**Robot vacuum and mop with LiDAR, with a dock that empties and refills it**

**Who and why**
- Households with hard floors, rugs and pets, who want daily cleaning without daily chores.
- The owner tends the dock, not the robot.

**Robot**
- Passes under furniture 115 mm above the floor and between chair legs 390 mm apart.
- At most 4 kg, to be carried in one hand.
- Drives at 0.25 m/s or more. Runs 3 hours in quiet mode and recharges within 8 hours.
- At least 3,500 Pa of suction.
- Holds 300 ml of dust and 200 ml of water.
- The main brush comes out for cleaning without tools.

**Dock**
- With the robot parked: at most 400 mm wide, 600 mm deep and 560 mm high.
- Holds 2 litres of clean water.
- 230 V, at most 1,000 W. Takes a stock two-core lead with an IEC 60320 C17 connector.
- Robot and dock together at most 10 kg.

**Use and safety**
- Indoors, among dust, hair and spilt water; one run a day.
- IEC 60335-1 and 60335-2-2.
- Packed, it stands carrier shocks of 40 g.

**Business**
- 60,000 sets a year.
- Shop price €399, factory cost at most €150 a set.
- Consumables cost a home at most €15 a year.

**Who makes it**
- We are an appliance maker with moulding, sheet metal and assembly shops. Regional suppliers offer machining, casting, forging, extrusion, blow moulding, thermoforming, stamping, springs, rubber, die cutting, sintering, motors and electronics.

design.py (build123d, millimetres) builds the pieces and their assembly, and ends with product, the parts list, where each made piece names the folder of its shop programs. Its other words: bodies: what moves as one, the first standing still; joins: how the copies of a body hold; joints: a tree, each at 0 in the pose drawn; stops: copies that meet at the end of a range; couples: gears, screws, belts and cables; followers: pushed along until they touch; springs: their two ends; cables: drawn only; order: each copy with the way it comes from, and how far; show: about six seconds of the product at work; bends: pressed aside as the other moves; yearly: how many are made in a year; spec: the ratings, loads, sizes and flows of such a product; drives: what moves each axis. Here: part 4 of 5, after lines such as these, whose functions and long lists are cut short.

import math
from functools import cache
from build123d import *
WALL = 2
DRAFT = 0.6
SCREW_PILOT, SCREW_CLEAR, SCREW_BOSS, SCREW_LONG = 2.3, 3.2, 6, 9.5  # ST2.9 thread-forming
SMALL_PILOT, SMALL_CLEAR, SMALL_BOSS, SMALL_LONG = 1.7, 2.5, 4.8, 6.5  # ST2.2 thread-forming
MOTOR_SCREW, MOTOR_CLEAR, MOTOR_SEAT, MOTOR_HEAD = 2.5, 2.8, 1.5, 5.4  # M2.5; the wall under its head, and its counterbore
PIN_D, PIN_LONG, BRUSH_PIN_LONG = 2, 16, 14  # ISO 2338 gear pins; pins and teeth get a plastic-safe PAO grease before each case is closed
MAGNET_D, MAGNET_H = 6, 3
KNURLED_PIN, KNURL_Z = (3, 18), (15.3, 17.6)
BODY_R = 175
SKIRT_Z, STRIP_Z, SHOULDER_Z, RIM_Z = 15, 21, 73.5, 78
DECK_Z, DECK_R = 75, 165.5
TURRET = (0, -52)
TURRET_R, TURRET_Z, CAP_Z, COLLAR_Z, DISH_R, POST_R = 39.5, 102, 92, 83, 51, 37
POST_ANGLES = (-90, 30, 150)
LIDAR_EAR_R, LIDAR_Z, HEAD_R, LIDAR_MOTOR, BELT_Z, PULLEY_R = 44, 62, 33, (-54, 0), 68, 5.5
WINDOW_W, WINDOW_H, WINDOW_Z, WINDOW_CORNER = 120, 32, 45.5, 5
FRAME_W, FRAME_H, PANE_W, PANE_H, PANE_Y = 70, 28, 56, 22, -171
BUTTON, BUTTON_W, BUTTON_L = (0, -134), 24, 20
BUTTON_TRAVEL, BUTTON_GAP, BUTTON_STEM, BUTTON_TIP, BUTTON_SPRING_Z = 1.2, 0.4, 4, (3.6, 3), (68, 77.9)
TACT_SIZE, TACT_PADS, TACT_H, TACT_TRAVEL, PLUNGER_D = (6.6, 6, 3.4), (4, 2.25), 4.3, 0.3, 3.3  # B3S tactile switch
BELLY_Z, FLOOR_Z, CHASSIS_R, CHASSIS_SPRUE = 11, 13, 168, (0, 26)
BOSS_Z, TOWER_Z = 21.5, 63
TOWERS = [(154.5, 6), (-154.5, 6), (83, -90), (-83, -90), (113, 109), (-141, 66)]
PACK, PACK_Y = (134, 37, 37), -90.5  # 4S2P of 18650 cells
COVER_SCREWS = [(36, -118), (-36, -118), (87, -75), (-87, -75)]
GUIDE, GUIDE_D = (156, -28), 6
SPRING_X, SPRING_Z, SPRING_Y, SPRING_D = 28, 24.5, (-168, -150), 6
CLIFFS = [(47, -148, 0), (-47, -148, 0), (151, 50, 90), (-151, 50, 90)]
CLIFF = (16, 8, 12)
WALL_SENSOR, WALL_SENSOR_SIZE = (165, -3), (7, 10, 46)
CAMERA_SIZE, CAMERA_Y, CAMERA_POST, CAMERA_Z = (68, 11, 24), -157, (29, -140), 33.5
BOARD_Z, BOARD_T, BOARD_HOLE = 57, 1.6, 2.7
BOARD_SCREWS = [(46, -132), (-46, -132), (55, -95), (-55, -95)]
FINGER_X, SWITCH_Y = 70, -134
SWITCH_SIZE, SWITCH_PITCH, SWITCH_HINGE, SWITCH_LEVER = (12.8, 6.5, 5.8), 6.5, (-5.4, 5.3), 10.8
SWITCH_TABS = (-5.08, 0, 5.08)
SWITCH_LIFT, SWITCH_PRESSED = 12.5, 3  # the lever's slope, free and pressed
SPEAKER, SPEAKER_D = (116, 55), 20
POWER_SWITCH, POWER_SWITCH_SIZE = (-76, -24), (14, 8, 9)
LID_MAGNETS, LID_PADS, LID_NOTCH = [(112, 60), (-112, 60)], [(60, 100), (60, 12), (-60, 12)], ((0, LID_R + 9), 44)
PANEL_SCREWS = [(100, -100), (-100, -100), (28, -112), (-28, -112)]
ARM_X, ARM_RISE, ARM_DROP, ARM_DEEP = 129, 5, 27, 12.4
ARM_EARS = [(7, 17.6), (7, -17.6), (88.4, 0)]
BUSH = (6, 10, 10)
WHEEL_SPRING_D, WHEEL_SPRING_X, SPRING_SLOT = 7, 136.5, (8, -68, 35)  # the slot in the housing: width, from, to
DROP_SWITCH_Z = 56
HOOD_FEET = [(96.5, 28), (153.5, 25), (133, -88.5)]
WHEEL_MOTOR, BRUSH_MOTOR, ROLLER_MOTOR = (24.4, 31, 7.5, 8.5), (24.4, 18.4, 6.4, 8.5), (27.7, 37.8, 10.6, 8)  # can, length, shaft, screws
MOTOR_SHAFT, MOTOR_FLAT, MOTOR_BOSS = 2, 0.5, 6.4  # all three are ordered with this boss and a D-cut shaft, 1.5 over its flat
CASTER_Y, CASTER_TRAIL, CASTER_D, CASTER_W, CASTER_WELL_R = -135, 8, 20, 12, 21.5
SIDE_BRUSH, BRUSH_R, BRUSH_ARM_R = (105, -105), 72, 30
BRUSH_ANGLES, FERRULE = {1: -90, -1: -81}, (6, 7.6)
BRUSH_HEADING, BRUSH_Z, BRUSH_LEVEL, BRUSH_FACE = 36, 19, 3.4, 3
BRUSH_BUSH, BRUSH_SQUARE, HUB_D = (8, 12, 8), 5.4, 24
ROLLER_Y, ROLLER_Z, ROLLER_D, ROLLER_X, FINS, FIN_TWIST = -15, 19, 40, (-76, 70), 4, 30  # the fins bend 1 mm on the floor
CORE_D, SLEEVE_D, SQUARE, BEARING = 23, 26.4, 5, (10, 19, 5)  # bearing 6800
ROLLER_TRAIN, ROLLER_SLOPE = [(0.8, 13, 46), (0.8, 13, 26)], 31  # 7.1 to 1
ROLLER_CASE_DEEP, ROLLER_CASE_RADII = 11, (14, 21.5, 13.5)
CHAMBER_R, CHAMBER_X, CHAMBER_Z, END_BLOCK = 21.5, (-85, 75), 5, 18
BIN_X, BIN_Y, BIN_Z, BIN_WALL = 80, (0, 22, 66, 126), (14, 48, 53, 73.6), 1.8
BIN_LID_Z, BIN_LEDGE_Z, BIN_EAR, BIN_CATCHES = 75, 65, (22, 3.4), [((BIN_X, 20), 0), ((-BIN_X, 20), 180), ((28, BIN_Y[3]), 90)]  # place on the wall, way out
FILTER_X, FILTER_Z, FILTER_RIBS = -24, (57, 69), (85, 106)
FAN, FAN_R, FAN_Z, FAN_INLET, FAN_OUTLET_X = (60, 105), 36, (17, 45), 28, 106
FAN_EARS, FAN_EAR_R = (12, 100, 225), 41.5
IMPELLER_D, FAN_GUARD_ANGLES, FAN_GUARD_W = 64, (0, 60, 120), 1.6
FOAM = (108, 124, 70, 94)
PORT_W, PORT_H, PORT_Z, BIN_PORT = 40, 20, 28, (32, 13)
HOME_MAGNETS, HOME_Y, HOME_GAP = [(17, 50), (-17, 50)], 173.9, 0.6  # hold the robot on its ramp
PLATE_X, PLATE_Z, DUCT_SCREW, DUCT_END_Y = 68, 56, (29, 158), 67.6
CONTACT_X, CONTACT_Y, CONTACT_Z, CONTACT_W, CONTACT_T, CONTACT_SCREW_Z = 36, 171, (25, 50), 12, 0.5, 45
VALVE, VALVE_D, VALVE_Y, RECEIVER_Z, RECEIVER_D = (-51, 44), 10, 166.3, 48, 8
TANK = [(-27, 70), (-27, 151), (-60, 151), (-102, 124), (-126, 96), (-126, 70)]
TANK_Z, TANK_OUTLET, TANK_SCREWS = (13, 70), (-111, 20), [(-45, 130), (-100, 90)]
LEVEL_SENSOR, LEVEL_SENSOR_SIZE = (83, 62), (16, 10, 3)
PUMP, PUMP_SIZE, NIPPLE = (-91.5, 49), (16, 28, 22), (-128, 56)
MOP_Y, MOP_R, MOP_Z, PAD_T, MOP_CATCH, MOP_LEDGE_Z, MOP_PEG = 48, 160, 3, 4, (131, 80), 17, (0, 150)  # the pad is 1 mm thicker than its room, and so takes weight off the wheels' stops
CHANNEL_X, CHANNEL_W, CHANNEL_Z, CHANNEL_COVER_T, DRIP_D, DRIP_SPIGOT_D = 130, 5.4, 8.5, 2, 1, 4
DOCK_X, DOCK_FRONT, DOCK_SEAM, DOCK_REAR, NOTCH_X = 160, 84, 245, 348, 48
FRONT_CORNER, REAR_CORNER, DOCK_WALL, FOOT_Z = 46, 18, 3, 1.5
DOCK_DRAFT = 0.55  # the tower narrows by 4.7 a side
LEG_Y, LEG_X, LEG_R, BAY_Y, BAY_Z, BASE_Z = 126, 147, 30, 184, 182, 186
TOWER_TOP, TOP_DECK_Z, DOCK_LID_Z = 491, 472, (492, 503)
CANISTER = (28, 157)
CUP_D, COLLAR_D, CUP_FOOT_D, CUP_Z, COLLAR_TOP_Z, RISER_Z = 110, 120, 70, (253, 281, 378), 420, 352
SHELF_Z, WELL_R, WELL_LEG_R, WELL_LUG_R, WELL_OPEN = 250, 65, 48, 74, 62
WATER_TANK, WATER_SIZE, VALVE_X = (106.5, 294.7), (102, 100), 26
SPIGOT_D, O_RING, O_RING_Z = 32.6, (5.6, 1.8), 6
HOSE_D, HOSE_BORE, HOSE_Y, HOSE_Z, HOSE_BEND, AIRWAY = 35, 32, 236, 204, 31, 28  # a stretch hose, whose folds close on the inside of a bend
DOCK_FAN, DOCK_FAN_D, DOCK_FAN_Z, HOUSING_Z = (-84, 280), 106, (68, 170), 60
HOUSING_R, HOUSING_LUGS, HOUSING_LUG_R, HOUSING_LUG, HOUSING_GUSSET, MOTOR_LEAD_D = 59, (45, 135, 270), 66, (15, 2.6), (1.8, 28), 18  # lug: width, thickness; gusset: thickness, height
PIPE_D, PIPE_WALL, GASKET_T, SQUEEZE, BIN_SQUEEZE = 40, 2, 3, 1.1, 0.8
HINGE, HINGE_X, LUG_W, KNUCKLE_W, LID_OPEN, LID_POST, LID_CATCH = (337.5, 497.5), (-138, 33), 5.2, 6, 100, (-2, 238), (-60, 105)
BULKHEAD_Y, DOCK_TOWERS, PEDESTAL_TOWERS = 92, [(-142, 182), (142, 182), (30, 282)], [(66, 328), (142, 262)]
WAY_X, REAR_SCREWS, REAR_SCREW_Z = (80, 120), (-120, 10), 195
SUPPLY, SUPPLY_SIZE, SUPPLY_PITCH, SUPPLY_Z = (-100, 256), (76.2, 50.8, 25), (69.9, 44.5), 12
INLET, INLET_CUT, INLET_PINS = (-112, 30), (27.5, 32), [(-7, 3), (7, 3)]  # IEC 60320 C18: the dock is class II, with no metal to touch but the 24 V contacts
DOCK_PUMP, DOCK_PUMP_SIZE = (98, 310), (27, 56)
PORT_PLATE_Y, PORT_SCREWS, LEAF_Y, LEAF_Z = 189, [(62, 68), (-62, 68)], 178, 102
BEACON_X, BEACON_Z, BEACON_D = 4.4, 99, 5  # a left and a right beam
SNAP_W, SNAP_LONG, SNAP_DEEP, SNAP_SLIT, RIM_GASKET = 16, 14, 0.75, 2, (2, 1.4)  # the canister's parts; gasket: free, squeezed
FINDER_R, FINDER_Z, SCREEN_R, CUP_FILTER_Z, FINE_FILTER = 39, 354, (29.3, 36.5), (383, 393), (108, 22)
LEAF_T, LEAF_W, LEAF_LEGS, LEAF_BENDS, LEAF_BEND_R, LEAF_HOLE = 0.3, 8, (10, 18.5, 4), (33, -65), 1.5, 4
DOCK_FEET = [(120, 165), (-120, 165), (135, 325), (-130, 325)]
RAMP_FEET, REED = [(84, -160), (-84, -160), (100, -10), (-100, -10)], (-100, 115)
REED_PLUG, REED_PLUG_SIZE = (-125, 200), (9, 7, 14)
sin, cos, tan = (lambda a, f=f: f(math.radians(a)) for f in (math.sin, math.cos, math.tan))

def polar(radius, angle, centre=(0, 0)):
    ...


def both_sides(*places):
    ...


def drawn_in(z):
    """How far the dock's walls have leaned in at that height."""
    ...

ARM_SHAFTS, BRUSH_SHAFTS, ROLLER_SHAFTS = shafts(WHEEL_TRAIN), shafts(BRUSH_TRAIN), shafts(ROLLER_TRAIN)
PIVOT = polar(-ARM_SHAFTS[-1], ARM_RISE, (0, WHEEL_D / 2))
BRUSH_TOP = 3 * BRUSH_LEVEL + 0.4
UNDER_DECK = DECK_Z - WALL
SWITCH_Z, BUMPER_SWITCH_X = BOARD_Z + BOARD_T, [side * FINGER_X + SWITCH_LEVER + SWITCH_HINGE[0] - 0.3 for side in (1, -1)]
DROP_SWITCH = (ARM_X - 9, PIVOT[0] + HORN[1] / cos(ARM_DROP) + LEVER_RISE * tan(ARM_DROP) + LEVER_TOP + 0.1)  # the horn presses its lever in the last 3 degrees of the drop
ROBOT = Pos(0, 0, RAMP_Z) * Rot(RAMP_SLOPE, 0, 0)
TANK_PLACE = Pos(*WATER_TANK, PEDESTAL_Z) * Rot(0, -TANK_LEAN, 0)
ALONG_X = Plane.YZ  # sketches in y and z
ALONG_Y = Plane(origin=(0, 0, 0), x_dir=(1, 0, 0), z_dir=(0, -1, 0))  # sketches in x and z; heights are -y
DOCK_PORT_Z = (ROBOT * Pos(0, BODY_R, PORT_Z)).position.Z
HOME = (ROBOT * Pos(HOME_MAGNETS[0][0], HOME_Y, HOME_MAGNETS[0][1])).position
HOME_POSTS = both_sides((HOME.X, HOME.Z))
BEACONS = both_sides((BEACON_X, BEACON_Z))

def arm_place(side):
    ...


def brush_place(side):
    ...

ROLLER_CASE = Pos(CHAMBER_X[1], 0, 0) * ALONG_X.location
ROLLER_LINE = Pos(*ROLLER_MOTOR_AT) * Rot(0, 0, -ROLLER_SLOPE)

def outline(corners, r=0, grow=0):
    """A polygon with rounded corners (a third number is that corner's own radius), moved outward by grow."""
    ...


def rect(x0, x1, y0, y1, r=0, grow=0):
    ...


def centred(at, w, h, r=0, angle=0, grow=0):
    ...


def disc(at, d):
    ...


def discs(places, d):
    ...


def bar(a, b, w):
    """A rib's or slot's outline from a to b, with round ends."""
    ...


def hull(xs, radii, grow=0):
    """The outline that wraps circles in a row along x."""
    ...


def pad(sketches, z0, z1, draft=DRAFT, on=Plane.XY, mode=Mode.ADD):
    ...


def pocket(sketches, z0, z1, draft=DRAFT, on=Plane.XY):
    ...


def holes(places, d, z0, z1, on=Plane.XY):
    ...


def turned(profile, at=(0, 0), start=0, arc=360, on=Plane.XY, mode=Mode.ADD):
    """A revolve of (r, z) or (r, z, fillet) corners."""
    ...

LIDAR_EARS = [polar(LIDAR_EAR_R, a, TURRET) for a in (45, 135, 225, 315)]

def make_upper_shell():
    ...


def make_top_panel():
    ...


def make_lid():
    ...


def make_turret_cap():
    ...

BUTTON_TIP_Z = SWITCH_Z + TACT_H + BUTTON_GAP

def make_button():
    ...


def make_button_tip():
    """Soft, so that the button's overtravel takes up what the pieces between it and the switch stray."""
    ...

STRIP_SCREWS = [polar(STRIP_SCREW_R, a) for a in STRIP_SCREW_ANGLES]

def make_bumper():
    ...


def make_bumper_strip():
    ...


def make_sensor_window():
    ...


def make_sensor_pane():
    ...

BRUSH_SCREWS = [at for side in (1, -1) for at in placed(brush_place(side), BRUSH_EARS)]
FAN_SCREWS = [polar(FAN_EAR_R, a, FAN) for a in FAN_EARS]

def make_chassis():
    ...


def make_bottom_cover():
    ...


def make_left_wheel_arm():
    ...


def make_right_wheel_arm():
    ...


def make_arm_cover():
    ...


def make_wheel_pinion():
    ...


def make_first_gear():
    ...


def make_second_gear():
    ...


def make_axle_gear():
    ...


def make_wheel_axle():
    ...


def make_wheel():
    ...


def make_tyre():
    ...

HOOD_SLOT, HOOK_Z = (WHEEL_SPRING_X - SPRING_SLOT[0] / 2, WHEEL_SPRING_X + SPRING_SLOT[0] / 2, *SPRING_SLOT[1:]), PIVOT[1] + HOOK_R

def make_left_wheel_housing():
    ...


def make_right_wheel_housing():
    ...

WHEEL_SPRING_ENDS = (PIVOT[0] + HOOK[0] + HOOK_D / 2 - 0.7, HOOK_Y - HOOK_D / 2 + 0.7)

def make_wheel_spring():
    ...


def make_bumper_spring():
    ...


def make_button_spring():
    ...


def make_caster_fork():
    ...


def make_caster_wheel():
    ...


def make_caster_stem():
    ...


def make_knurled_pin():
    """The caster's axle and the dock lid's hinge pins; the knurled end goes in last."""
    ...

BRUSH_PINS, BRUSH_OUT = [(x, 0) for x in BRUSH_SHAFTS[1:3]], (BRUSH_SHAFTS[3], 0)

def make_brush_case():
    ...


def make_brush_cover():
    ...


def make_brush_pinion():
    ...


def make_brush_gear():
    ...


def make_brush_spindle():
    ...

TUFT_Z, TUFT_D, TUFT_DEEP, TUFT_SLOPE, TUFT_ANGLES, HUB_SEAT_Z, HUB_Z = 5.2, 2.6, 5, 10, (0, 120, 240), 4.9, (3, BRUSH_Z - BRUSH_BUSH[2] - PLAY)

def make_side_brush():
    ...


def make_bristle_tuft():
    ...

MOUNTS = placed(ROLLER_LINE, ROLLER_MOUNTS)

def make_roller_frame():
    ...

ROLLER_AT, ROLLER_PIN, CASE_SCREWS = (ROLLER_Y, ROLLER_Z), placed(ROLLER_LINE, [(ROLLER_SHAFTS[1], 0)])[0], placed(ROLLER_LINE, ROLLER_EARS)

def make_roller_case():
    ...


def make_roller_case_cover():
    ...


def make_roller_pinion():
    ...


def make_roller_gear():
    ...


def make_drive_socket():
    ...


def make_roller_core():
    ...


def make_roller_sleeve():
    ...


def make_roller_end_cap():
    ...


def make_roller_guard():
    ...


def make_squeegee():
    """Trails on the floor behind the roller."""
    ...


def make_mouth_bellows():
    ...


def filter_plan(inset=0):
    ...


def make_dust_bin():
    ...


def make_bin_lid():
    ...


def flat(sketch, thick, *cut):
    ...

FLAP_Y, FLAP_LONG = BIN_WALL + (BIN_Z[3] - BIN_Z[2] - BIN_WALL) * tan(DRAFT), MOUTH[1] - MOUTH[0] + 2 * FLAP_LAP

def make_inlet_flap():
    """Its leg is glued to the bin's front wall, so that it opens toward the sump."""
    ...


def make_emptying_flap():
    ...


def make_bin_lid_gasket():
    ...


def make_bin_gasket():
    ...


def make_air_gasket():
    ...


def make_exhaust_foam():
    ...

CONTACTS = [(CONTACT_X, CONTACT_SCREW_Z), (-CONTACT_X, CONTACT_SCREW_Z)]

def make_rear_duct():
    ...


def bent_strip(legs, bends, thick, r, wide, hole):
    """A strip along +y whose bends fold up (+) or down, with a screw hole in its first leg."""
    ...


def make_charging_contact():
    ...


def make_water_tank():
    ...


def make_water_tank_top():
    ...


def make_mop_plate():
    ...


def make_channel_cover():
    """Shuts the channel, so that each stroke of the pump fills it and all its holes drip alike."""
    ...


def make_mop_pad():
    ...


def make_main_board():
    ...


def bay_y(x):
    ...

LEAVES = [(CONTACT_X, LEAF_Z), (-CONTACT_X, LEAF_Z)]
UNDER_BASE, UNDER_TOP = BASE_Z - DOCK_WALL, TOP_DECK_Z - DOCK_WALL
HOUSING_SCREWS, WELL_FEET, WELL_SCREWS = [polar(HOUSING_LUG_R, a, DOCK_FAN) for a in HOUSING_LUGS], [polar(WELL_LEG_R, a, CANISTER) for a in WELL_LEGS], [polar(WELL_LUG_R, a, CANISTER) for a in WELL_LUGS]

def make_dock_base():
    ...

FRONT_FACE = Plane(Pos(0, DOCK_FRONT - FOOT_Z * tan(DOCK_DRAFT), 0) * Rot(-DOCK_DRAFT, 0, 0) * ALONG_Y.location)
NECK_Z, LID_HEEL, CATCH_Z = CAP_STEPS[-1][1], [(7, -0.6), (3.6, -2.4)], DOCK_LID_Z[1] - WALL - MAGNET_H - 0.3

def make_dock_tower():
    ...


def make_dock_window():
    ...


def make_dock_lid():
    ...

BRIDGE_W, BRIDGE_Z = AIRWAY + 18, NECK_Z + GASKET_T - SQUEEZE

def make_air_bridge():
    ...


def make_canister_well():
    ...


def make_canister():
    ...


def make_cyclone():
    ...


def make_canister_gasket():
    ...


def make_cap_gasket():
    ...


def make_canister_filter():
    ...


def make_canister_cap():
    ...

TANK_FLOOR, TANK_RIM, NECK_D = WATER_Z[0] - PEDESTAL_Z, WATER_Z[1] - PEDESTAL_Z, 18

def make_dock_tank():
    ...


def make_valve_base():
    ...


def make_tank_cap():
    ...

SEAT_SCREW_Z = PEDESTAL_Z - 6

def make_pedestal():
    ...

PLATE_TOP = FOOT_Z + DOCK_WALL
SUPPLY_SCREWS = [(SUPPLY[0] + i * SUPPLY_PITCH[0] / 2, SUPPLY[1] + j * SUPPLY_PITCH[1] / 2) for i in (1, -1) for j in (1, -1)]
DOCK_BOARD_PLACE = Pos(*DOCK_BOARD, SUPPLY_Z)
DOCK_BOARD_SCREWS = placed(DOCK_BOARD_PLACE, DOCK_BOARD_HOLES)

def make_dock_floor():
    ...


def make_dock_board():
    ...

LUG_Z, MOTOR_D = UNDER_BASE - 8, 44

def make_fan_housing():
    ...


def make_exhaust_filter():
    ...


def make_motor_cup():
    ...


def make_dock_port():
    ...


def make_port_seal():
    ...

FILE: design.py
@cache
def make_dock_contact():
    return bent_strip(LEAF_LEGS, LEAF_BENDS, LEAF_T, LEAF_BEND_R, LEAF_W, LEAF_HOLE)


@cache
def make_return_pipe():
    with BuildPart() as pipe:
        turned(rect(PIPE_D / 2 - PIPE_WALL, PIPE_D / 2, 0, UNDER_TOP - BASE_Z - GASKET_T + 0.9))
    return pipe.part


@cache
def make_dust_hose():
    corners = [(0, PORT_PLATE_Y + 3, DOCK_PORT_Z), (0, HOSE_Y, DOCK_PORT_Z), (0, HOSE_Y, HOSE_Z), (*CANISTER, HOSE_Z), (*CANISTER, SHELF_Z - DOCK_WALL - 1)]
    with BuildPart() as hose:
        with BuildLine() as way:
            FilletPolyline(*corners, radius=HOSE_BEND)
        with BuildSketch(Plane(corners[0], z_dir=(0, 1, 0))):
            Circle(HOSE_D / 2)
            Circle(HOSE_BORE / 2, mode=Mode.SUBTRACT)
        sweep(path=way.line)
    return hose.part


# ======== Bought parts

def plain(*profiles):
    with BuildPart() as part:
        for profile in profiles:
            turned(profile)
    return part.part


@cache
def pan_screw(d, long, head, high, point):
    with BuildPart() as screw:
        turned([(0, -long), (d / 2 - (0.4 * d if point else 0.3), -long), (d / 2, -long + (0.8 * d if point else 0.3)), (d / 2, 0), (head / 2, 0), (head / 2, 0.5 * high), (0.32 * head, high), (0, high)])
        pocket([centred((0, 0), d, 0.6), centred((0, 0), 0.6, d)], high, 0.35 * high, 0)
    return screw.part


@cache
def dowel(d, long):
    return plain([(0, 0), (0.4 * d, 0), (d / 2, d / 10), (d / 2, long - d / 10), (0.4 * d, long), (0, long)])


@cache
def ring(bore, outside, high):
    return plain(rect(bore / 2, outside / 2, 0, high))


@cache
def slug(d, high):
    return plain(rect(0, d / 2, 0, high))


@cache
def make_foot():
    return plain([(0, -FOOT_Z), (4.2, -FOOT_Z), (5, 0), (0, 0)])


@cache
def motor_can(size, encoder=False):
    """The face lies on z = 0, the can at -z, the screws along y."""
    d, long, _, screws = size
    with BuildPart() as motor:
        turned([(0, -long - 1.5), (3, -long - 1.5), (3, -long), (d / 2 - 0.5, -long), (d / 2 - 0.5, 3 - long), (d / 2, 3 - long), (d / 2, 0, 0.9), (MOTOR_BOSS / 2, 0), (MOTOR_BOSS / 2, 1.5), (0, 1.5)])
        pad([centred((x, 0), 0.5, 2.4) for x in (0.33 * d, -0.33 * d)], -long, -long - 3, 0)  # terminals
        if encoder:  # Hall board and magnet disc
            pad(disc((0, 0), d - 2), -long - 1.5, -long - 2.7, 0)
            pad(disc((0, 0), 12), -long - 2.7, -long - 5.5, 0)
        holes([(0, 0)], MOTOR_SHAFT + 0.04, 1.5, -long + 2)
        holes([(0, screws), (0, -screws)], MOTOR_SCREW, 0, -3)
    return motor.part


@cache
def motor_shaft(size):
    with BuildPart() as shaft:
        turned([(0, 2.1 - size[1]), (MOTOR_SHAFT / 2, 2.1 - size[1]), (MOTOR_SHAFT / 2, size[2] - 0.2), (MOTOR_SHAFT / 2 - 0.2, size[2]), (0, size[2])])
        pocket(rect(MOTOR_FLAT, 2, -2, 2), 2.2, size[2], 0)
    return shaft.part


@cache
def make_switch_case():
    long, high, thick = SWITCH_SIZE
    with BuildPart() as case:
        pad(rect(-long / 2, long / 2, -1.5, high - 1.5, 0.4), 0, thick, 0)
        pad([rect(x - 0.6, x + 0.6, -5, -1.5) for x in SWITCH_TABS], 0, 0.5, 0)  # terminals
        holes(both_sides((SWITCH_PITCH / 2, 0)), 2, 0, thick)
        holes([SWITCH_HINGE], 1.3, 1.2, thick - 1.2)
    return case.part


@cache
def make_switch_lever():
    with BuildPart() as lever:  # about its hinge
        pad([disc((0, 0), 1.2), rect(0, SWITCH_LEVER, -0.15, 0.15)], 1.3, SWITCH_SIZE[2] - 1.3, 0)
    return lever.part


@cache
def make_start_switch():
    long, wide, high = TACT_SIZE
    with BuildPart() as case:
        pad(centred((0, 0), long, wide, 0.3), 0, high, 0)
        pad([centred((0, side * TACT_PADS[1]), 2 * TACT_PADS[0] + 1, 0.7) for side in (1, -1)], 0, 0.3, 0)  # terminals
        holes([(0, 0)], PLUNGER_D + 0.1, high - 1, high)
        holes([(0, 0)], PLUNGER_D + 1.1, 1.8 - TACT_TRAVEL, high - 1)
    return case.part


@cache
def make_start_plunger():
    r, shoulder = PLUNGER_D / 2, TACT_SIZE[2] - 1
    return plain([(0, 1.8), (r + 0.5, 1.8), (r + 0.5, shoulder), (r, shoulder), (r, TACT_H), (0, TACT_H)])


@cache
def make_battery():
    with BuildPart() as pack:
        pad(centred((0, PACK[2] / 2), PACK[1], PACK[2], 9), -PACK[0] / 2, PACK[0] / 2, 0, ALONG_X)
    return pack.part


@cache
def make_cliff_sensor():
    with BuildPart() as sensor:
        pad(centred((0, 0), *CLIFF[:2], 1), 0, CLIFF[2], 0)
        holes(both_sides((3.5, 0)), 4, 0, 2)
    return sensor.part


@cache
def block(w, d, h):
    with BuildPart() as part:
        pad(centred((0, 0), w, d, 1), 0, h, 0)
    return part.part


@cache
def make_filter():
    with BuildPart() as cartridge:
        pad(filter_plan(), *FILTER_Z, 0)
        pocket([rect(x, x + 2, BIN_Y[2] + 5, BIN_Y[3] - 6) for x in range(FILTER_X + 7, BIN_X - 7, 5)], FILTER_Z[1], FILTER_Z[0] + 1, 0)  # pleats
    return cartridge.part


@cache
def make_filter_seal():
    return flat(filter_plan(), GASKET_T, filter_plan(4))


@cache
def make_fine_filter():
    d, high = FINE_FILTER
    with BuildPart() as cartridge:
        pad(disc((0, 0), d), 0, high, 0)
        pocket([centred((x, 0), 2, 2 * math.sqrt((d / 2 - 3) ** 2 - (abs(x) + 1) ** 2)) for x in range(-45, 46, 5)], high, 1, 0)  # pleats
    return cartridge.part


@cache
def make_reed_plug():
    w, d, h = REED_PLUG_SIZE
    with BuildPart() as plug:
        pad(centred((0, 0), w, d, 1), 0, -h, 0)
        pad(centred((0, 0), w + 2, d + 2, 1), 0, 8, 0)
        pad([outline([(side * (w / 2 - 0.5), -DOCK_WALL - 0.15), (side * (w / 2 + 0.6), -DOCK_WALL - 0.15), (side * (w / 2 - 0.5), -DOCK_WALL - 4.5)]) for side in (1, -1)], -2, 2, 0, ALONG_Y)  # snaps
    return plug.part


@cache
def make_power_switch():
    w, d, h = POWER_SWITCH_SIZE
    with BuildPart() as switch:
        pad(centred((0, 0), w, d, 1), 0, 1 - h, 0)
        pad(centred((0, 0), w + 2, d + 2, 1), 0, 0.8, 0)
        pad(centred((2, 0), 4, 3), 0.8, 2.4, 0)
        pad([outline([(side * (w / 2 - 0.5), -WALL - 0.15), (side * (w / 2 + 0.6), -WALL - 0.15), (side * (w / 2 - 0.5), -WALL - 4.5)]) for side in (1, -1)], -2, 2, 0, ALONG_Y)  # snaps
    return switch.part


LENS_X, DEPTH_X = -16, 11


@cache
def make_camera():
    w, d, h = CAMERA_SIZE
    with BuildPart() as camera:
        pad(centred((0, CAMERA_Y), w, d, 2), CAMERA_Z, CAMERA_Z + h, 0)
        pad([bar(at, (at[0], CAMERA_Y), 7) for at in both_sides(CAMERA_POST)], CAMERA_Z, CAMERA_Z + WALL, 0)
        holes(both_sides(CAMERA_POST), SCREW_CLEAR, CAMERA_Z, CAMERA_Z + WALL)
        pad([disc((LENS_X, WINDOW_Z), 15), centred((DEPTH_X, WINDOW_Z), 32, 17, 8)], -CAMERA_Y + d / 2, -CAMERA_Y + d / 2 + 1.4, 0, ALONG_Y)
        pocket([disc((LENS_X, WINDOW_Z), 8), centred((DEPTH_X, WINDOW_Z), 29, 14, 6.5)], -CAMERA_Y + d / 2 + 1.4, -CAMERA_Y + d / 2, 0, ALONG_Y)
    return camera.part


@cache
def make_camera_lens():
    return plain([(0, 0), (4, 0), (4, 0.5), (2.4, 1.1), (0, 1.4)])


@cache
def make_lidar_base():
    ears = [polar(LIDAR_EAR_R, a) for a in (45, 135, 225, 315)]
    with BuildPart() as base:
        pad([disc((0, 0), 2 * HEAD_R + 4), bar((0, 0), LIDAR_MOTOR, 27), *(bar((0, 0), at, 8) for at in ears)], LIDAR_Z, LIDAR_Z + WALL, 0)
        turned(rect(7, 10, LIDAR_Z + WALL, LIDAR_Z + 10))  # carries the bearing, the coil and the optical link
        pad(disc(LIDAR_MOTOR, BRUSH_MOTOR[0]), LIDAR_Z, LIDAR_Z - 13, 0)
        holes(ears, SCREW_CLEAR, LIDAR_Z, LIDAR_Z + WALL)
        holes([LIDAR_MOTOR], MOTOR_SHAFT + 0.04, LIDAR_Z + WALL, LIDAR_Z - 10)
    return base.part


@cache
def make_lidar_head():
    z0, z1 = LIDAR_Z + 3, CAP_Z + 4
    with BuildPart() as head:
        turned([(16, z0), (HEAD_R, z0), (HEAD_R, z1, 1.5), (0, z1), (0, z1 - WALL), (HEAD_R - WALL, z1 - WALL), (HEAD_R - WALL, z0 + 10), (14, z0 + 10), (14, z0 + 7), (16, z0 + 7)])
        turned([(18.5, z0), (HEAD_R - 3, z0), (HEAD_R - 3, z0 + 8), (18.5, z0 + 8)], mode=Mode.SUBTRACT)
        turned(disc((HEAD_R, BELT_Z), 1.5), mode=Mode.SUBTRACT)
        pad(rect(-22, 22, -24, -8), z0 + 10, z1 - WALL, 0)  # laser and line sensor
        holes([(-12, COLLAR_Z + 4.5), (12, COLLAR_Z + 4.5)], 7, HEAD_R, 24, ALONG_Y)
    return head.part


@cache
def make_lidar_pulley():
    with BuildPart() as pulley:
        turned([(0, LIDAR_Z - 9.9), (1, LIDAR_Z - 9.9), (1, BELT_Z - 2), (PULLEY_R + 0.8, BELT_Z - 2), (PULLEY_R + 0.8, BELT_Z + 2), (0, BELT_Z + 2)])
        turned([(PULLEY_R - 0.75, BELT_Z - 0.75, 0.7), (PULLEY_R + 1, BELT_Z - 0.75), (PULLEY_R + 1, BELT_Z + 0.75), (PULLEY_R - 0.75, BELT_Z + 0.75, 0.7)], mode=Mode.SUBTRACT)
    return pulley.part


@cache
def make_lidar_belt():
    way = hull([LIDAR_MOTOR[0], 0], [PULLEY_R, HEAD_R]).outer_wire()
    with BuildPart() as belt:
        add([Pos(0, 0, BELT_Z) * Solid.sweep(Plane(e @ 0, z_dir=e % 0) * disc((0, 0), 1.5), e) for e in way.edges()])
    return belt.part


@cache
def make_blower_housing():
    z0, z1 = FAN_Z
    ears = [polar(FAN_EAR_R, a) for a in FAN_EARS]
    with BuildPart() as housing:
        pad([disc((0, 0), 2 * FAN_R), rect(0, FAN_OUTLET_X - FAN[0], -FAN_R + 0.5, -FAN_R + 24)], z0 + 8, z1 + BIN_SQUEEZE, 0)
        pad(disc((0, 0), 2 * FAN_R - 6), z0, z0 + 8, 0)  # motor and driver
        pad([bar((0, 0), at, 7) for at in ears], BOSS_Z, BOSS_Z + WALL, 0)
        pocket([disc((0, 0), 2 * FAN_R - 3), rect(0, FAN_OUTLET_X - FAN[0], -FAN_R + 2, -FAN_R + 22.5)], z0 + 9.5, z1 - 0.7, 0)
        holes([(0, 0)], FAN_INLET, z1 - 1, z1 + BIN_SQUEEZE)
        pad([centred((0, 0), FAN_INLET + 2, FAN_GUARD_W, angle=a) for a in FAN_GUARD_ANGLES], z1 - 0.7, z1 + BIN_SQUEEZE, 0)  # keeps fingers out while the bin is away
        holes([(0, 0)], 3.04, z0 + 1, z0 + 10)
        holes(ears, SCREW_CLEAR, BOSS_Z, BOSS_Z + WALL)
    return housing.part


def impeller(r, z0, z1, count):
    pad(disc((0, 0), 2 * r), z0, z0 + 1.2, 0)
    pad([bar(polar(0.45 * r, 360 / count * k), polar(r - 1, 360 / count * k - 45), 1) for k in range(count)], z0 + 1.2, z1, 0)


@cache
def make_blower_impeller():
    with BuildPart() as wheel:
        impeller(IMPELLER_D / 2, FAN_Z[0] + 10.5, FAN_Z[1] - 4, 11)
        turned(rect(0, 1.5, FAN_Z[0] + 1.1, FAN_Z[0] + 11))
    return wheel.part


@cache
def make_pump():
    w, d, h = PUMP_SIZE
    with BuildPart() as pump:
        pad(centred((0, 0), w, d, 1), 0, h, 0)
        pad(discs([(0, -8), (0, 8)], 3.6), h, h + 5, 0)
    return pump.part


@cache
def make_refill_valve():
    face = VALVE_Y
    return plain([(1.5, TANK[1][1] - 6), (VALVE_D / 2 - 1.5, TANK[1][1] - 6), (VALVE_D / 2 - 1.5, TANK[1][1] + 1), (VALVE_D / 2, TANK[1][1] + 1), (VALVE_D / 2, face), (3.6, face), (1.75, face - 5), (1.75, face - 9), (1.5, face - 9.5)])


@cache
def make_tank_valve():
    groove = [(4, O_RING_Z - 1.2), (O_RING[0] / 2, O_RING_Z - 1.2), (O_RING[0] / 2, O_RING_Z + 1.2), (4, O_RING_Z + 1.2)]
    return plain([(1.5, 1), (3.5, 1), (4, 2), *groove, (4, 14), (NECK_D / 2 + 2, 14), (NECK_D / 2 + 2, TANK_FLOOR - 6), (NECK_D / 2, TANK_FLOOR - 6), (NECK_D / 2, TANK_FLOOR + 4), (7, TANK_FLOOR + 4), (7, TANK_FLOOR + 26), (1.5, TANK_FLOOR + 26)])


@cache
def make_o_ring():
    return plain(disc((sum(O_RING) / 2, 0), O_RING[1]))


@cache
def make_dock_pump():
    d, h = DOCK_PUMP_SIZE
    with BuildPart() as pump:
        turned([(0, 0), (d / 2, 0), (d / 2, 0.55 * h), (d / 2 + 1, 0.55 * h), (d / 2 + 1, h), (0, h)])
        pad(discs(both_sides((7, 0)), 3.8), h, h + 7, 0)
    return pump.part


@cache
def make_dock_motor():
    (z0, z1), r = DOCK_FAN_Z, DOCK_FAN_D / 2
    z1 += SQUEEZE
    with BuildPart() as motor:
        turned([(0, z0), (MOTOR_D / 2, z0), (MOTOR_D / 2, z0 + 22), (38, z0 + 26), (38, z1 - 40), (r, z1 - 36), (r, z1, 8), (AIRWAY / 2, z1), (AIRWAY / 2, z1 - 1), (r - 1, z1 - 1, 7), (r - 1, z1 - 30), (4.03, z1 - 30),
                (4.03, z1 - 38), (19.6, z1 - 38), (19.6, z0 + 24), (4.03, z0 + 24), (4.03, z0 + 3), (0, z0 + 3)])
        holes([polar(r - 7, a) for a in range(0, 360, 30)], 8, z1 - 42, z1 - 29)  # diffuser
    return motor.part


@cache
def make_dock_rotor():
    z0, z1 = DOCK_FAN_Z
    with BuildPart() as rotor:
        turned([(0, z0 + 3.1), (4, z0 + 3.1), (4, z0 + 27), (19, z0 + 27), (19, z1 - 41), (4, z1 - 41), (4, z1 - 24), (0, z1 - 24)])
        impeller(DOCK_FAN_D / 2 - 8, z1 - 25, z1 - 10, 9)
    return rotor.part


@cache
def make_power_supply():
    w, d, h = SUPPLY_SIZE
    with BuildPart() as supply:
        pad(centred((0, 0), w, d, 1), 0, BOARD_T, 0)
        pad([centred((0, 0), 26, 24, 2), *discs([(-22, 8), (22, 9), (22, -3)], 11)], BOARD_T, h, 0)
        pad([centred((-33, -4), 6, 12), centred((33, -2), 6, 12)], BOARD_T, 11, 0)  # plugs
        holes([(x - SUPPLY[0], y - SUPPLY[1]) for x, y in SUPPLY_SCREWS], SCREW_CLEAR, 0, BOARD_T)
    return supply.part


@cache
def make_mains_inlet():
    w, h = INLET_CUT
    with BuildPart() as inlet:  # IEC 60320 C18 with fuse drawer
        pad(centred((0, 0), 31, 36, 2), 0, 3, 0)
        pad(centred((0, 0), w - 0.4, h - 0.4, 2.3), 0, -24, 0)
        pocket(Pos(0, 5) * outline([(-12.3, -8.3), (12.3, -8.3), (12.3, 3.3), (7.3, 8.3), (-7.3, 8.3), (-12.3, 3.3)]), 3, -13.5, 0)
        pad([centred(at, 2, 4) for at in INLET_PINS], -13.5, 1.5, 0)
        pad([centred(at, 0.8, 6.3) for at in INLET_PINS], -24, -32, 0)
        pad([outline([(side * (w / 2 - 0.5), -DOCK_WALL - 0.4), (side * (w / 2 + 0.7), -DOCK_WALL - 0.4), (side * (w / 2 - 0.5), -DOCK_WALL - 7)]) for side in (1, -1)], -4, 4, 0, ALONG_Y)  # snaps
        pocket(centred((0, -10.2), 24, 8), 3, 2.5, 0)
    return inlet.part


# ======== Where the pieces go. Of a pair, copy 1 is the left one.

FLIP, TO_REAR, TO_LEFT = Rot(180, 0, 0), Rot(-90, 0, 0), ALONG_X.location
ARMS = [ROBOT * arm_place(side) for side in (1, -1)]
BRUSHES = [ROBOT * brush_place(side) for side in (1, -1)]
BRUSH_MOTORS = [at * Pos(0, 0, BRUSH_TOP + WALL) * FLIP for at in BRUSHES]
SPINDLES = [ROBOT * Pos(side * SIDE_BRUSH[0], SIDE_BRUSH[1]) for side in (1, -1)]
HUBS = [spindle * Rot(0, 0, BRUSH_ANGLES[side]) for spindle, side in zip(SPINDLES, (1, -1))]
CASE, GEARING = ROBOT * ROLLER_CASE, ROBOT * ROLLER_CASE * ROLLER_LINE
ROLLER = ROBOT * Pos(ROLLER_X[0], ROLLER_Y, ROLLER_Z) * TO_LEFT
CASTER, LIDAR, BLOWER = ROBOT * Pos(0, CASTER_Y), ROBOT * Pos(*TURRET), ROBOT * Pos(*FAN)
CASTER_AXLE = CASTER * Pos(0, CASTER_TRAIL, CASTER_D / 2) * TO_LEFT
START_SWITCH = ROBOT * Pos(*BUTTON, SWITCH_Z)
BUMPER_SWITCHES = [ROBOT * Pos(x, SWITCH_Y, SWITCH_Z) * Rot(0, 0, 180) for x in BUMPER_SWITCH_X]
DROP_SWITCHES = [ROBOT * Pos(*DROP_SWITCH, DROP_SWITCH_Z + SWITCH_SIZE[2]) * FLIP, ROBOT * Pos(-DROP_SWITCH[0], DROP_SWITCH[1], DROP_SWITCH_Z) * Rot(0, 0, 180)]
TANK_SIDE = ROBOT * Pos(TANK[-1][0] + (TANK_Z[1] - BIN_WALL - LEVEL_SENSOR[1]) * tan(DRAFT), *LEVEL_SENSOR) * Rot(0, -DRAFT, 0) * Rot(0, 0, 180) * TO_LEFT
BIN_BACK = ROBOT * Pos(0, BIN_Y[2] - (BIN_Z[3] - PORT_Z) * tan(DRAFT), PORT_Z) * Rot(-DRAFT, 0, 0) * TO_REAR
CAMERA_FACE = ROBOT * Pos(0, CAMERA_Y - CAMERA_SIZE[1] / 2, WINDOW_Z) * ALONG_Y.location
DOCK_BACK = Pos(0, DOCK_REAR + FOOT_Z * tan(DOCK_DRAFT), 0) * Rot(DOCK_DRAFT, 0, 0) * Plane(origin=(0, 0, 0), x_dir=(-1, 0, 0), z_dir=(0, 1, 0)).location
SUCTION, CUP, INLET_PLACE = Pos(*DOCK_FAN), Pos(*CANISTER), DOCK_BACK * Pos(-INLET[0], INLET[1])


def from_above(place, points, z):
    return [place * Pos(*p, z) for p in points]


def from_below(place, points, z):
    return [place * Pos(*p, z) * FLIP for p in points]


def motor_screws(size):
    return [(0, size[3]), (0, -size[3])]


if __name__ == "__main__":
    screw, small_screw, motor_screw = pan_screw(2.9, SCREW_LONG, 5.5, 2.4, True), pan_screw(2.2, SMALL_LONG, 4.2, 1.83, True), pan_screw(MOTOR_SCREW, 4, 5, 2.1, False)
    inner_ring, outer_ring = ring(BEARING[0], 12.9, BEARING[2]), ring(13.4, BEARING[1], BEARING[2])
    bearings = [CASE * Pos(*ROLLER_AT, WALL - BEARING[2]), ROLLER]
    assembly = Compound(children=[
        Pos(0, 0, 0) * make_dock_base(),  # Dock base-1
        Pos(0, 0, 0) * make_dock_floor(),  # Dock floor-1
        Pos(0, 0, 0) * make_pedestal(),  # Pedestal-1
        Pos(0, 0, 0) * make_dock_tower(),  # Dock tower-1
        FRONT_FACE.location * Pos(0, 0, -1.3) * make_dock_window(),  # Dock window-1
        Pos(0, 0, 0) * make_dock_lid(),  # Dock lid-1
        Pos(0, 0, 0) * make_air_bridge(),  # Air bridge-1
        *[Pos(x, *HINGE) * Rot(0, 90 * side, 0) * Pos(0, 0, -KNURLED_PIN[1] / 2) * make_knurled_pin() for x, side in zip(HINGE_X, (-1, 1))],  # Hinge pin

        *[Pos(*at, z - MAGNET_H) * slug(MAGNET_D, MAGNET_H) for at, z in ((REED, DOCK_LID_Z[1] - WALL), (LID_CATCH, DOCK_LID_Z[1] - WALL), (LID_CATCH, CATCH_Z))],  # Dock lid magnet
        *[at * TO_REAR * slug(MAGNET_D, MAGNET_H) for at in [Pos(x, HOME.Y + HOME_GAP, z) for x, z in HOME_POSTS] + [ROBOT * Pos(x, HOME_Y - MAGNET_H, z) for x, z in HOME_MAGNETS]],  # Docking magnet
        Pos(*REED, UNDER_TOP - 3) * slug(6, 25),  # Reed switch-1
        Pos(*REED_PLUG, BASE_Z) * make_reed_plug(),  # Reed plug-1
        CUP * make_canister_well(),  # Canister well-1
        CUP * make_canister(),  # Canister-1
        CUP * make_cyclone(),  # Cyclone-1
        CUP * Pos(0, 0, CUP_Z[2] - RIM_GASKET[0]) * make_canister_gasket(),  # Canister gasket-1
        CUP * Pos(0, 0, CUP_FILTER_Z[0]) * make_canister_filter(),  # Canister filter-1
        CUP * Pos(0, 0, CUP_FILTER_Z[1]) * make_fine_filter(),  # Fine filter-1
        CUP * Pos(0, 0, CUP_FILTER_Z[1] + 1) * ring(FINE_FILTER[0], COLLAR_D - 2.2, 8),  # Fine filter seal-1
        CUP * Pos(0, 0, COLLAR_TOP_Z - RIM_GASKET[0]) * make_cap_gasket(),  # Cap gasket-1
        CUP * make_canister_cap(),  # Canister cap-1
        TANK_PLACE * make_dock_tank(),  # Dock tank-1
        TANK_PLACE * make_valve_base(),  # Valve base-1
        TANK_PLACE * make_tank_cap(),  # Tank cap-1
        TANK_PLACE * Pos(VALVE_X, 0) * make_tank_valve(),  # Tank valve-1
        TANK_PLACE * Pos(VALVE_X, 0, O_RING_Z) * make_o_ring(),  # Valve O-ring-1
        Pos(*DOCK_PUMP, PLATE_TOP) * make_dock_pump(),  # Dock pump-1
        Pos(*SUPPLY, SUPPLY_Z) * make_power_supply(),  # Power supply-1
        DOCK_BOARD_PLACE * make_dock_board(),  # Dock board-1
        INLET_PLACE * make_mains_inlet(),  # Mains inlet-1
        SUCTION * make_fan_housing(),  # Fan housing-1
        SUCTION * make_motor_cup(),  # Motor cup-1
        SUCTION * Pos(0, 0, BASE_Z) * make_exhaust_filter(),  # Exhaust filter-1
        SUCTION * make_dock_motor(),  # Suction motor-1
        SUCTION * make_dock_rotor(),  # Suction rotor-1
        SUCTION * Pos(0, 0, BASE_Z) * make_return_pipe(),  # Return pipe-1
        Pos(0, 0, 0) * make_dust_hose(),  # Dust hose-1
        Pos(0, 0, 0) * make_dock_port(),  # Dock port-1
        Pos(0, 0, 0) * make_port_seal(),  # Port seal-1
        *[Pos(x, LEAF_Y, z + LEAF_HOLE) * Rot(0, 0, 180) * TO_REAR * make_dock_contact() for x, z in LEAVES],  # Dock contact
        *[Pos(x, BAY_Y - 1, z) * TO_REAR * slug(BEACON_D, 8) for x, z in BEACONS],  # Infrared beacon
        *[at * make_air_gasket() for at in (BLOWER * Pos(0, 0, FAN_Z[1] + BIN_SQUEEZE), SUCTION * Pos(0, 0, DOCK_FAN_Z[1] + SQUEEZE), CUP * Pos(0, 0, SHELF_Z), CUP * Pos(0, 0, BRIDGE_Z - GASKET_T), SUCTION * Pos(0, 0, BRIDGE_Z - GASKET_T), SUCTION * Pos(0, 0, UNDER_TOP - GASKET_T))],  # Air gasket
        *[Pos(*at, FOOT_Z) * make_foot() for at in DOCK_FEET + RAMP_FEET],  # Foot
        *[at * screw for at in from_above(Pos(), DOCK_TOWERS, BASE_Z) + from_above(Pos(), PEDESTAL_TOWERS, SEAT_SCREW_Z + WALL)],  # Floor screw
        *[at * screw for at in from_above(Pos(), SUPPLY_SCREWS, SUPPLY_Z + BOARD_T)],  # Supply screw
        *[at * screw for at in from_below(Pos(), HOUSING_SCREWS, LUG_Z - HOUSING_LUG[1])],  # Housing screw
        *[at * screw for at in from_above(Pos(), WELL_FEET, BASE_Z + 9 + WALL) + from_above(Pos(), WELL_SCREWS, TOP_DECK_Z)],  # Well screw
        *[Pos(x, DOCK_REAR - drawn_in(REAR_SCREW_Z), REAR_SCREW_Z) * TO_REAR * screw for x in REAR_SCREWS],  # Tower screw
        *[at * screw for at in from_above(ALONG_Y.location, PORT_SCREWS, 1.2 - bay_y(PORT_SCREWS[0][0]))],  # Port screw
        *[at * small_screw for at in from_above(ALONG_Y.location, LEAVES, LEAF_T - LEAF_Y)],  # Dock contact screw
        *[at * small_screw for at in from_above(Pos(), DOCK_BOARD_SCREWS, SUPPLY_Z + BOARD_T)],  # Dock board screw
        ROBOT * make_chassis(),  # Chassis-1
        ROBOT * make_bottom_cover(),  # Bottom cover-1
        ROBOT * make_upper_shell(),  # Upper shell-1
        ROBOT * make_top_panel(),  # Top panel-1
        ROBOT * make_lid(),  # Lid-1
        LIDAR * make_turret_cap(),  # Turret cap-1
        ROBOT * Pos(*BUTTON) * make_button(),  # Button-1
        ROBOT * Pos(*BUTTON, BUTTON_TIP_Z) * make_button_tip(),  # Button tip-1
        ROBOT * Pos(*BUTTON, BUTTON_SPRING_Z[0]) * make_button_spring(),  # Button spring-1
        *[ROBOT * Pos(*at, z) * slug(MAGNET_D, MAGNET_H) for z in (DECK_Z - MAGNET_H, DECK_Z) for at in LID_MAGNETS],  # Lid magnet
        ROBOT * make_bumper(),  # Bumper-1
        ROBOT * make_bumper_strip(),  # Bumper strip-1
        ROBOT * make_sensor_window(),  # Sensor window-1
        ROBOT * Pos(0, PANE_Y, WINDOW_Z) * ALONG_Y.location * make_sensor_pane(),  # Window pane-1
        *[ROBOT * Pos(x, SPRING_Y[0], SPRING_Z) * TO_REAR * make_bumper_spring() for x in (SPRING_X, -SPRING_X)],  # Bumper spring
        *[at * ring(SCREW_CLEAR, 9, 0.8) for at in from_above(ROBOT, both_sides(GUIDE), BOSS_Z)],  # Guide washer
        ROBOT * Pos(0, 0, BOARD_Z) * make_main_board(),  # Main board-1
        START_SWITCH * make_start_switch(),  # Start switch-1
        START_SWITCH * make_start_plunger(),  # Start switch plunger-1
        *[at * make_switch_case() for at in BUMPER_SWITCHES],  # Bumper switch
        *[at * Pos(*SWITCH_HINGE) * Rot(0, 0, SWITCH_LIFT) * make_switch_lever() for at in BUMPER_SWITCHES],  # Bumper switch lever
        *[at * make_switch_case() for at in DROP_SWITCHES],  # Drop switch
        *[at * Pos(*SWITCH_HINGE) * Rot(0, 0, SWITCH_LIFT) * make_switch_lever() for at in DROP_SWITCHES],  # Drop switch lever
        ROBOT * Pos(*POWER_SWITCH, DECK_Z) * make_power_switch(),  # Power switch-1
        ROBOT * Pos(0, PACK_Y, BELLY_Z + 2.6) * make_battery(),  # Battery-1
        ROBOT * make_camera(),  # Camera-1
        CAMERA_FACE * Pos(LENS_X, 0) * make_camera_lens(),  # Camera lens-1
        CAMERA_FACE * Pos(DEPTH_X, 0) * flat(centred((0, 0), 29, 14, 6.5), 1),  # Depth sensor window-1
        *[ROBOT * Pos(x, y, BELLY_Z + 1) * Rot(0, 0, a) * make_cliff_sensor() for x, y, a in CLIFFS],  # Cliff sensor
        ROBOT * Pos(*WALL_SENSOR, FLOOR_Z) * block(*WALL_SENSOR_SIZE),  # Wall sensor-1
        ROBOT * Pos(0, BODY_R - 13, RECEIVER_Z) * TO_REAR * slug(RECEIVER_D, 12),  # Infrared receiver-1
        ROBOT * Pos(*SPEAKER, FLOOR_Z) * slug(SPEAKER_D, 4),  # Speaker-1
        LIDAR * make_lidar_base(),  # LiDAR base-1
        LIDAR * Pos(0, 0, LIDAR_Z + 3) * ring(20, 23.8, 7),  # LiDAR bearing inner ring-1
        LIDAR * Pos(0, 0, LIDAR_Z + 3) * ring(24.3, 32, 7),  # LiDAR bearing outer ring-1
        LIDAR * make_lidar_head(),  # LiDAR head-1
        LIDAR * Pos(*LIDAR_MOTOR) * make_lidar_pulley(),  # LiDAR pulley-1
        LIDAR * make_lidar_belt(),  # LiDAR belt-1
        ARMS[0] * make_left_wheel_arm(),  # Left wheel arm-1
        ARMS[1] * make_right_wheel_arm(),  # Right wheel arm-1
        *[at * make_arm_cover() for at in ARMS],  # Arm cover
        *[at * motor_can(WHEEL_MOTOR, True) for at in ARMS],  # Wheel motor
        *[at * motor_shaft(WHEEL_MOTOR) for at in ARMS],  # Wheel motor shaft
        *[at * make_wheel_pinion() for at in ARMS],  # Wheel pinion
        *[at * Pos(ARM_SHAFTS[1], 0) * make_first_gear() for at in ARMS],  # First gear
        *[at * Pos(ARM_SHAFTS[2], 0) * make_second_gear() for at in ARMS],  # Second gear
        *[at * Pos(ARM_SHAFTS[3], 0) * make_axle_gear() for at in ARMS],  # Axle gear
        *[at * Pos(x, 0, -2) * dowel(PIN_D, PIN_LONG) for at in ARMS for x in ARM_SHAFTS[1:3]],  # Arm gear pin
        *[at * Pos(ARM_SHAFTS[3], 0, WALL - BUSH[2]) * ring(*BUSH) for at in ARMS],  # Axle bush
        *[at * Pos(ARM_SHAFTS[3], 0) * make_wheel_axle() for at in ARMS],  # Wheel axle
        *[at * Pos(ARM_SHAFTS[3], 0) * make_wheel() for at in ARMS],  # Wheel
        *[at * Pos(ARM_SHAFTS[3], 0) * Rot(0, 0, turn) * make_tyre() for at, turn in zip(ARMS, (0, 2 * ARM_RISE))],  # Tyre
        ROBOT * make_left_wheel_housing(),  # Left wheel housing-1
        ROBOT * make_right_wheel_housing(),  # Right wheel housing-1
        *[ROBOT * Pos(x, WHEEL_SPRING_ENDS[0] + 0.7, HOOK_Z) * TO_REAR * make_wheel_spring() for x in (WHEEL_SPRING_X, -WHEEL_SPRING_X)],  # Wheel spring
        CASTER * make_caster_fork(),  # Caster fork-1
        CASTER * make_caster_stem(),  # Caster stem-1
        CASTER_AXLE * make_caster_wheel(),  # Caster wheel-1
        CASTER_AXLE * Pos(0, 0, -KNURLED_PIN[1] / 2) * make_knurled_pin(),  # Caster pin-1
        *[at * make_brush_case() for at in BRUSHES],  # Brush gear case
        *[at * make_brush_cover() for at in BRUSHES],  # Brush gear cover
        *[at * motor_can(BRUSH_MOTOR) for at in BRUSH_MOTORS],  # Brush motor
        *[at * motor_shaft(BRUSH_MOTOR) for at in BRUSH_MOTORS],  # Brush motor shaft
        *[at * Pos(0, 0, 2 * BRUSH_LEVEL + 0.1) * make_brush_pinion() for at in BRUSHES],  # Brush pinion
        *[at * Pos(BRUSH_SHAFTS[k], 0, 0.3 + (2 - k) * BRUSH_LEVEL) * make_brush_gear() for at in BRUSHES for k in (1, 2)],  # Brush gear
        *[at * Pos(*pin, -2.5) * dowel(PIN_D, BRUSH_PIN_LONG) for at in BRUSHES for pin in BRUSH_PINS],  # Brush gear pin
        *[at * Pos(*BRUSH_OUT, -BRUSH_BUSH[2]) * ring(*BRUSH_BUSH) for at in BRUSHES],  # Spindle bush
        *[at * Pos(0, 0, BRUSH_Z) * make_brush_spindle() for at in HUBS],  # Brush spindle
        *[at * make_side_brush() for at in HUBS],  # Side brush
        *[at * Rot(0, 0, a) * make_bristle_tuft() for at in HUBS for a in TUFT_ANGLES],  # Bristle tuft
        ROBOT * make_roller_frame(),  # Roller frame-1
        ROBOT * make_mouth_bellows(),  # Mouth bellows-1
        ROBOT * make_roller_guard(),  # Roller guard-1
        ROBOT * Pos(sum(ROLLER_X) / 2, 0, CHAMBER_Z - WALL) * make_squeegee(),  # Squeegee-1
        CASE * make_roller_case(),  # Roller gear case-1
        CASE * make_roller_case_cover(),  # Roller gear cover-1
        GEARING * motor_can(ROLLER_MOTOR),  # Roller motor-1
        GEARING * motor_shaft(ROLLER_MOTOR),  # Roller motor shaft-1
        GEARING * make_roller_pinion(),  # Roller pinion-1
        GEARING * Pos(ROLLER_SHAFTS[1], 0) * make_roller_gear(),  # Roller gear-1
        GEARING * Pos(ROLLER_SHAFTS[1], 0, -3.1) * dowel(PIN_D, PIN_LONG),  # Roller gear pin-1
        GEARING * Pos(ROLLER_SHAFTS[2], 0) * make_drive_socket(),  # Drive socket-1
        *[at * inner_ring for at in bearings],  # Roller bearing inner ring
        *[at * outer_ring for at in bearings],  # Roller bearing outer ring
        ROLLER * Rot(0, 0, -ROLLER_SLOPE) * make_roller_core(),  # Roller core-1
        ROLLER * make_roller_sleeve(),  # Roller sleeve-1
        ROLLER * make_roller_end_cap(),  # Roller end cap-1
        ROBOT * make_dust_bin(),  # Dust bin-1
        ROBOT * make_bin_lid(),  # Bin lid-1
        ROBOT * Pos(0, 0, BIN_LID_Z - 2) * make_bin_lid_gasket(),  # Bin lid gasket-1
        ROBOT * make_filter(),  # Filter-1
        ROBOT * Pos(0, 0, FILTER_Z[0] - GASKET_T) * make_filter_seal(),  # Filter seal-1
        ROBOT * Pos(0, FLAP_Y, BIN_Z[2] + BIN_WALL) * make_inlet_flap(),  # Inlet flap-1
        BIN_BACK * make_emptying_flap(),  # Emptying flap-1
        BIN_BACK * make_bin_gasket(),  # Bin gasket-1
        BLOWER * make_blower_housing(),  # Blower-1
        BLOWER * make_blower_impeller(),  # Blower impeller-1
        ROBOT * Pos(FOAM[0] + 3, 0) * TO_LEFT * make_exhaust_foam(),  # Exhaust foam-1
        ROBOT * make_rear_duct(),  # Rear duct-1
        *[ROBOT * Pos(x, CONTACT_Y, CONTACT_Z[1]) * TO_REAR * make_charging_contact() for x, _ in CONTACTS],  # Charging contact
        ROBOT * make_water_tank(),  # Water tank-1
        ROBOT * make_water_tank_top(),  # Water tank top-1
        TANK_SIDE * block(*LEVEL_SENSOR_SIZE),  # Level sensor-1
        ROBOT * Pos(VALVE[0], 0, VALVE[1]) * TO_REAR * make_refill_valve(),  # Refill valve-1
        ROBOT * Pos(*PUMP, FLOOR_Z) * make_pump(),  # Water pump-1
        ROBOT * make_mop_plate(),  # Mop plate-1
        ROBOT * Pos(0, 0, CHANNEL_Z) * make_channel_cover(),  # Channel cover-1
        ROBOT * Pos(0, 0, MOP_Z - PAD_T) * make_mop_pad(),  # Mop pad-1
        *[at * screw for at in from_below(ROBOT, TOWERS, TOWER_Z - WALL)],  # Shell screw
        *[at * screw for at in from_below(ROBOT, COVER_SCREWS, BELLY_Z - WALL)],  # Cover screw
        *[at * screw for at in from_below(ROBOT, TANK_SCREWS, BELLY_Z)],  # Tank screw
        *[at * screw for at in from_below(ROBOT, LIDAR_EARS, LIDAR_Z)],  # LiDAR screw
        *[at * screw for at in from_above(ROBOT, both_sides(*HOOD_FEET), PIVOT[1] + WALL)],  # Wheel housing screw
        *[at * screw for at in from_above(ROBOT, BRUSH_SCREWS, BRUSH_Z + BRUSH_TOP + WALL)],  # Brush case screw
        *[at * screw for at in from_above(ROBOT, both_sides(CAMERA_POST), CAMERA_Z + WALL)],  # Camera screw
        *[at * screw for at in from_above(ROBOT, FAN_SCREWS, BOSS_Z + WALL)],  # Blower screw
        *[at * screw for at in from_above(ROBOT, both_sides(DUCT_SCREW), BOSS_Z + WALL)],  # Duct screw
        *[at * screw for at in from_above(ROBOT, both_sides(GUIDE), BOSS_Z + 0.8)],  # Guide screw
        *[at * small_screw for at in from_below(LIDAR, [polar(POST_R, a) for a in POST_ANGLES], UNDER_DECK)],  # Turret screw
        *[at * small_screw for at in from_below(ROBOT, PANEL_SCREWS, UNDER_DECK - 1.6)],  # Panel screw
        *[at * small_screw for at in from_below(ROBOT, STRIP_SCREWS, STRIP_Z - WALL)],  # Strip screw
        *[at * small_screw for at in from_above(ROBOT, BOARD_SCREWS, SWITCH_Z)],  # Board screw
        *[at * small_screw for arm in ARMS for at in from_above(arm, ARM_EARS, ARM_DEEP + WALL)],  # Arm cover screw
        *[at * Pos(0, 0, HUB_SEAT_Z) * FLIP * small_screw for at in HUBS],  # Side brush screw
        *[at * small_screw for at in from_above(CASE, MOUNTS, WALL)],  # Roller case screw
        *[at * small_screw for at in from_above(CASE, CASE_SCREWS, ROLLER_CASE_DEEP + WALL)],  # Roller cover screw
        *[ROBOT * Pos(x, CONTACT_Y + CONTACT_T, z) * TO_REAR * small_screw for x, z in CONTACTS],  # Contact screw
        *[at * motor_screw for arm in ARMS for at in from_above(arm, motor_screws(WHEEL_MOTOR), MOTOR_SEAT)],  # Wheel motor screw
        *[at * motor_screw for brush in BRUSHES for at in from_below(brush, motor_screws(BRUSH_MOTOR), BRUSH_TOP + WALL - MOTOR_SEAT)],  # Brush motor screw
        *[at * motor_screw for at in from_above(GEARING, motor_screws(ROLLER_MOTOR), MOTOR_SEAT)],  # Roller motor screw
    ])


# ======== The product

def made(material, finish, **more):
    return {"material": material, "finish": finish, **more}


def bought(name, material, finish, grams, **more):
    return {"bought": name, "material": material, "finish": finish, "grams": grams, **more}


def motor(can, name, size, grams):
    threads = [{"male": False, "d": MOTOR_SCREW, "pitch": 0.45, "from": [*at, 0], "to": [*at, -3]} for at in motor_screws(size)]
    return {can: bought(name, "steel", "zinc steel", grams, threads=threads), can + " shaft": bought(name, "steel", "steel", round(0.024 * (size[1] + size[2] - 2), 1))}


def copies(name, count, first=1):
    return [f"{name}-{k}" for k in range(first, first + count)]


def one(*names, k=1):
    return [f"{name}-{k}" for name in names]


def spot(place, *point):
    return list((place * Pos(*point)).position)


def way(place, *vector):
    return list((place * Pos(*vector)).position - place.position)


def hinge(name, on, place, sense=1, **more):
    return {"name": name, "type": "hinge", "on": on, "moves": name, "at": spot(place, 0, 0), "axis": way(place, 0, 0, sense), **more}


def slide(name, on, place, along, travel, **more):
    return {"name": name, "type": "slide", "on": on, "moves": name, "at": spot(place, 0, 0), "axis": along, "range": [0, travel], **more}


def put(what, along=None, travel=40, **more):
    return {"put": [what] if isinstance(what, str) else what, **({"from": along, "travel": travel} if along else {}), **more}


def group(name, *steps):
    return {"group": name, "steps": list(steps)}


def mesh(follows, drive, stage, wheel, pinion):
    return {"follows": follows, "drive": drive, "ratio": -stage[2] / stage[1], "between": [pinion, wheel]}


WHITE, BLACK, GREY, IVORY = "white plastic", "black plastic", "grey plastic", "#efe9d8 plastic"
UP, DOWN, AHEAD, ASTERN, LEFT = (way(ROBOT, *v) for v in ((0, 0, 1), (0, 0, -1), (0, -1, 0), (0, 1, 0), (1, 0, 0)))
TOP, BOTTOM, FRONT, REAR = [0, 0, 1], [0, 0, -1], [0, -1, 0], [0, 1, 0]
LIDAR_UNIT, SWITCH = "LiDAR scanner 360 degrees, 5 V 2 W, with DC motor, belt and encoder", "sub-miniature microswitch with lever, 30 V 0.5 A"
BLOWER_UNIT, SUCTION_UNIT = "brushless motor with blower fan 14.4 V 35 W, 22000 rpm, 4000 Pa, inlet guard, driver and Hall encoder", "vacuum motor with fan 230 V 950 W with thermal cut-out"
FILTER_UNIT, FINE_FILTER_UNIT = "pleated HEPA filter H11, 100 x 57 x 12, with foam seal", "pleated HEPA filter H12, 108 x 22, with foam seal"
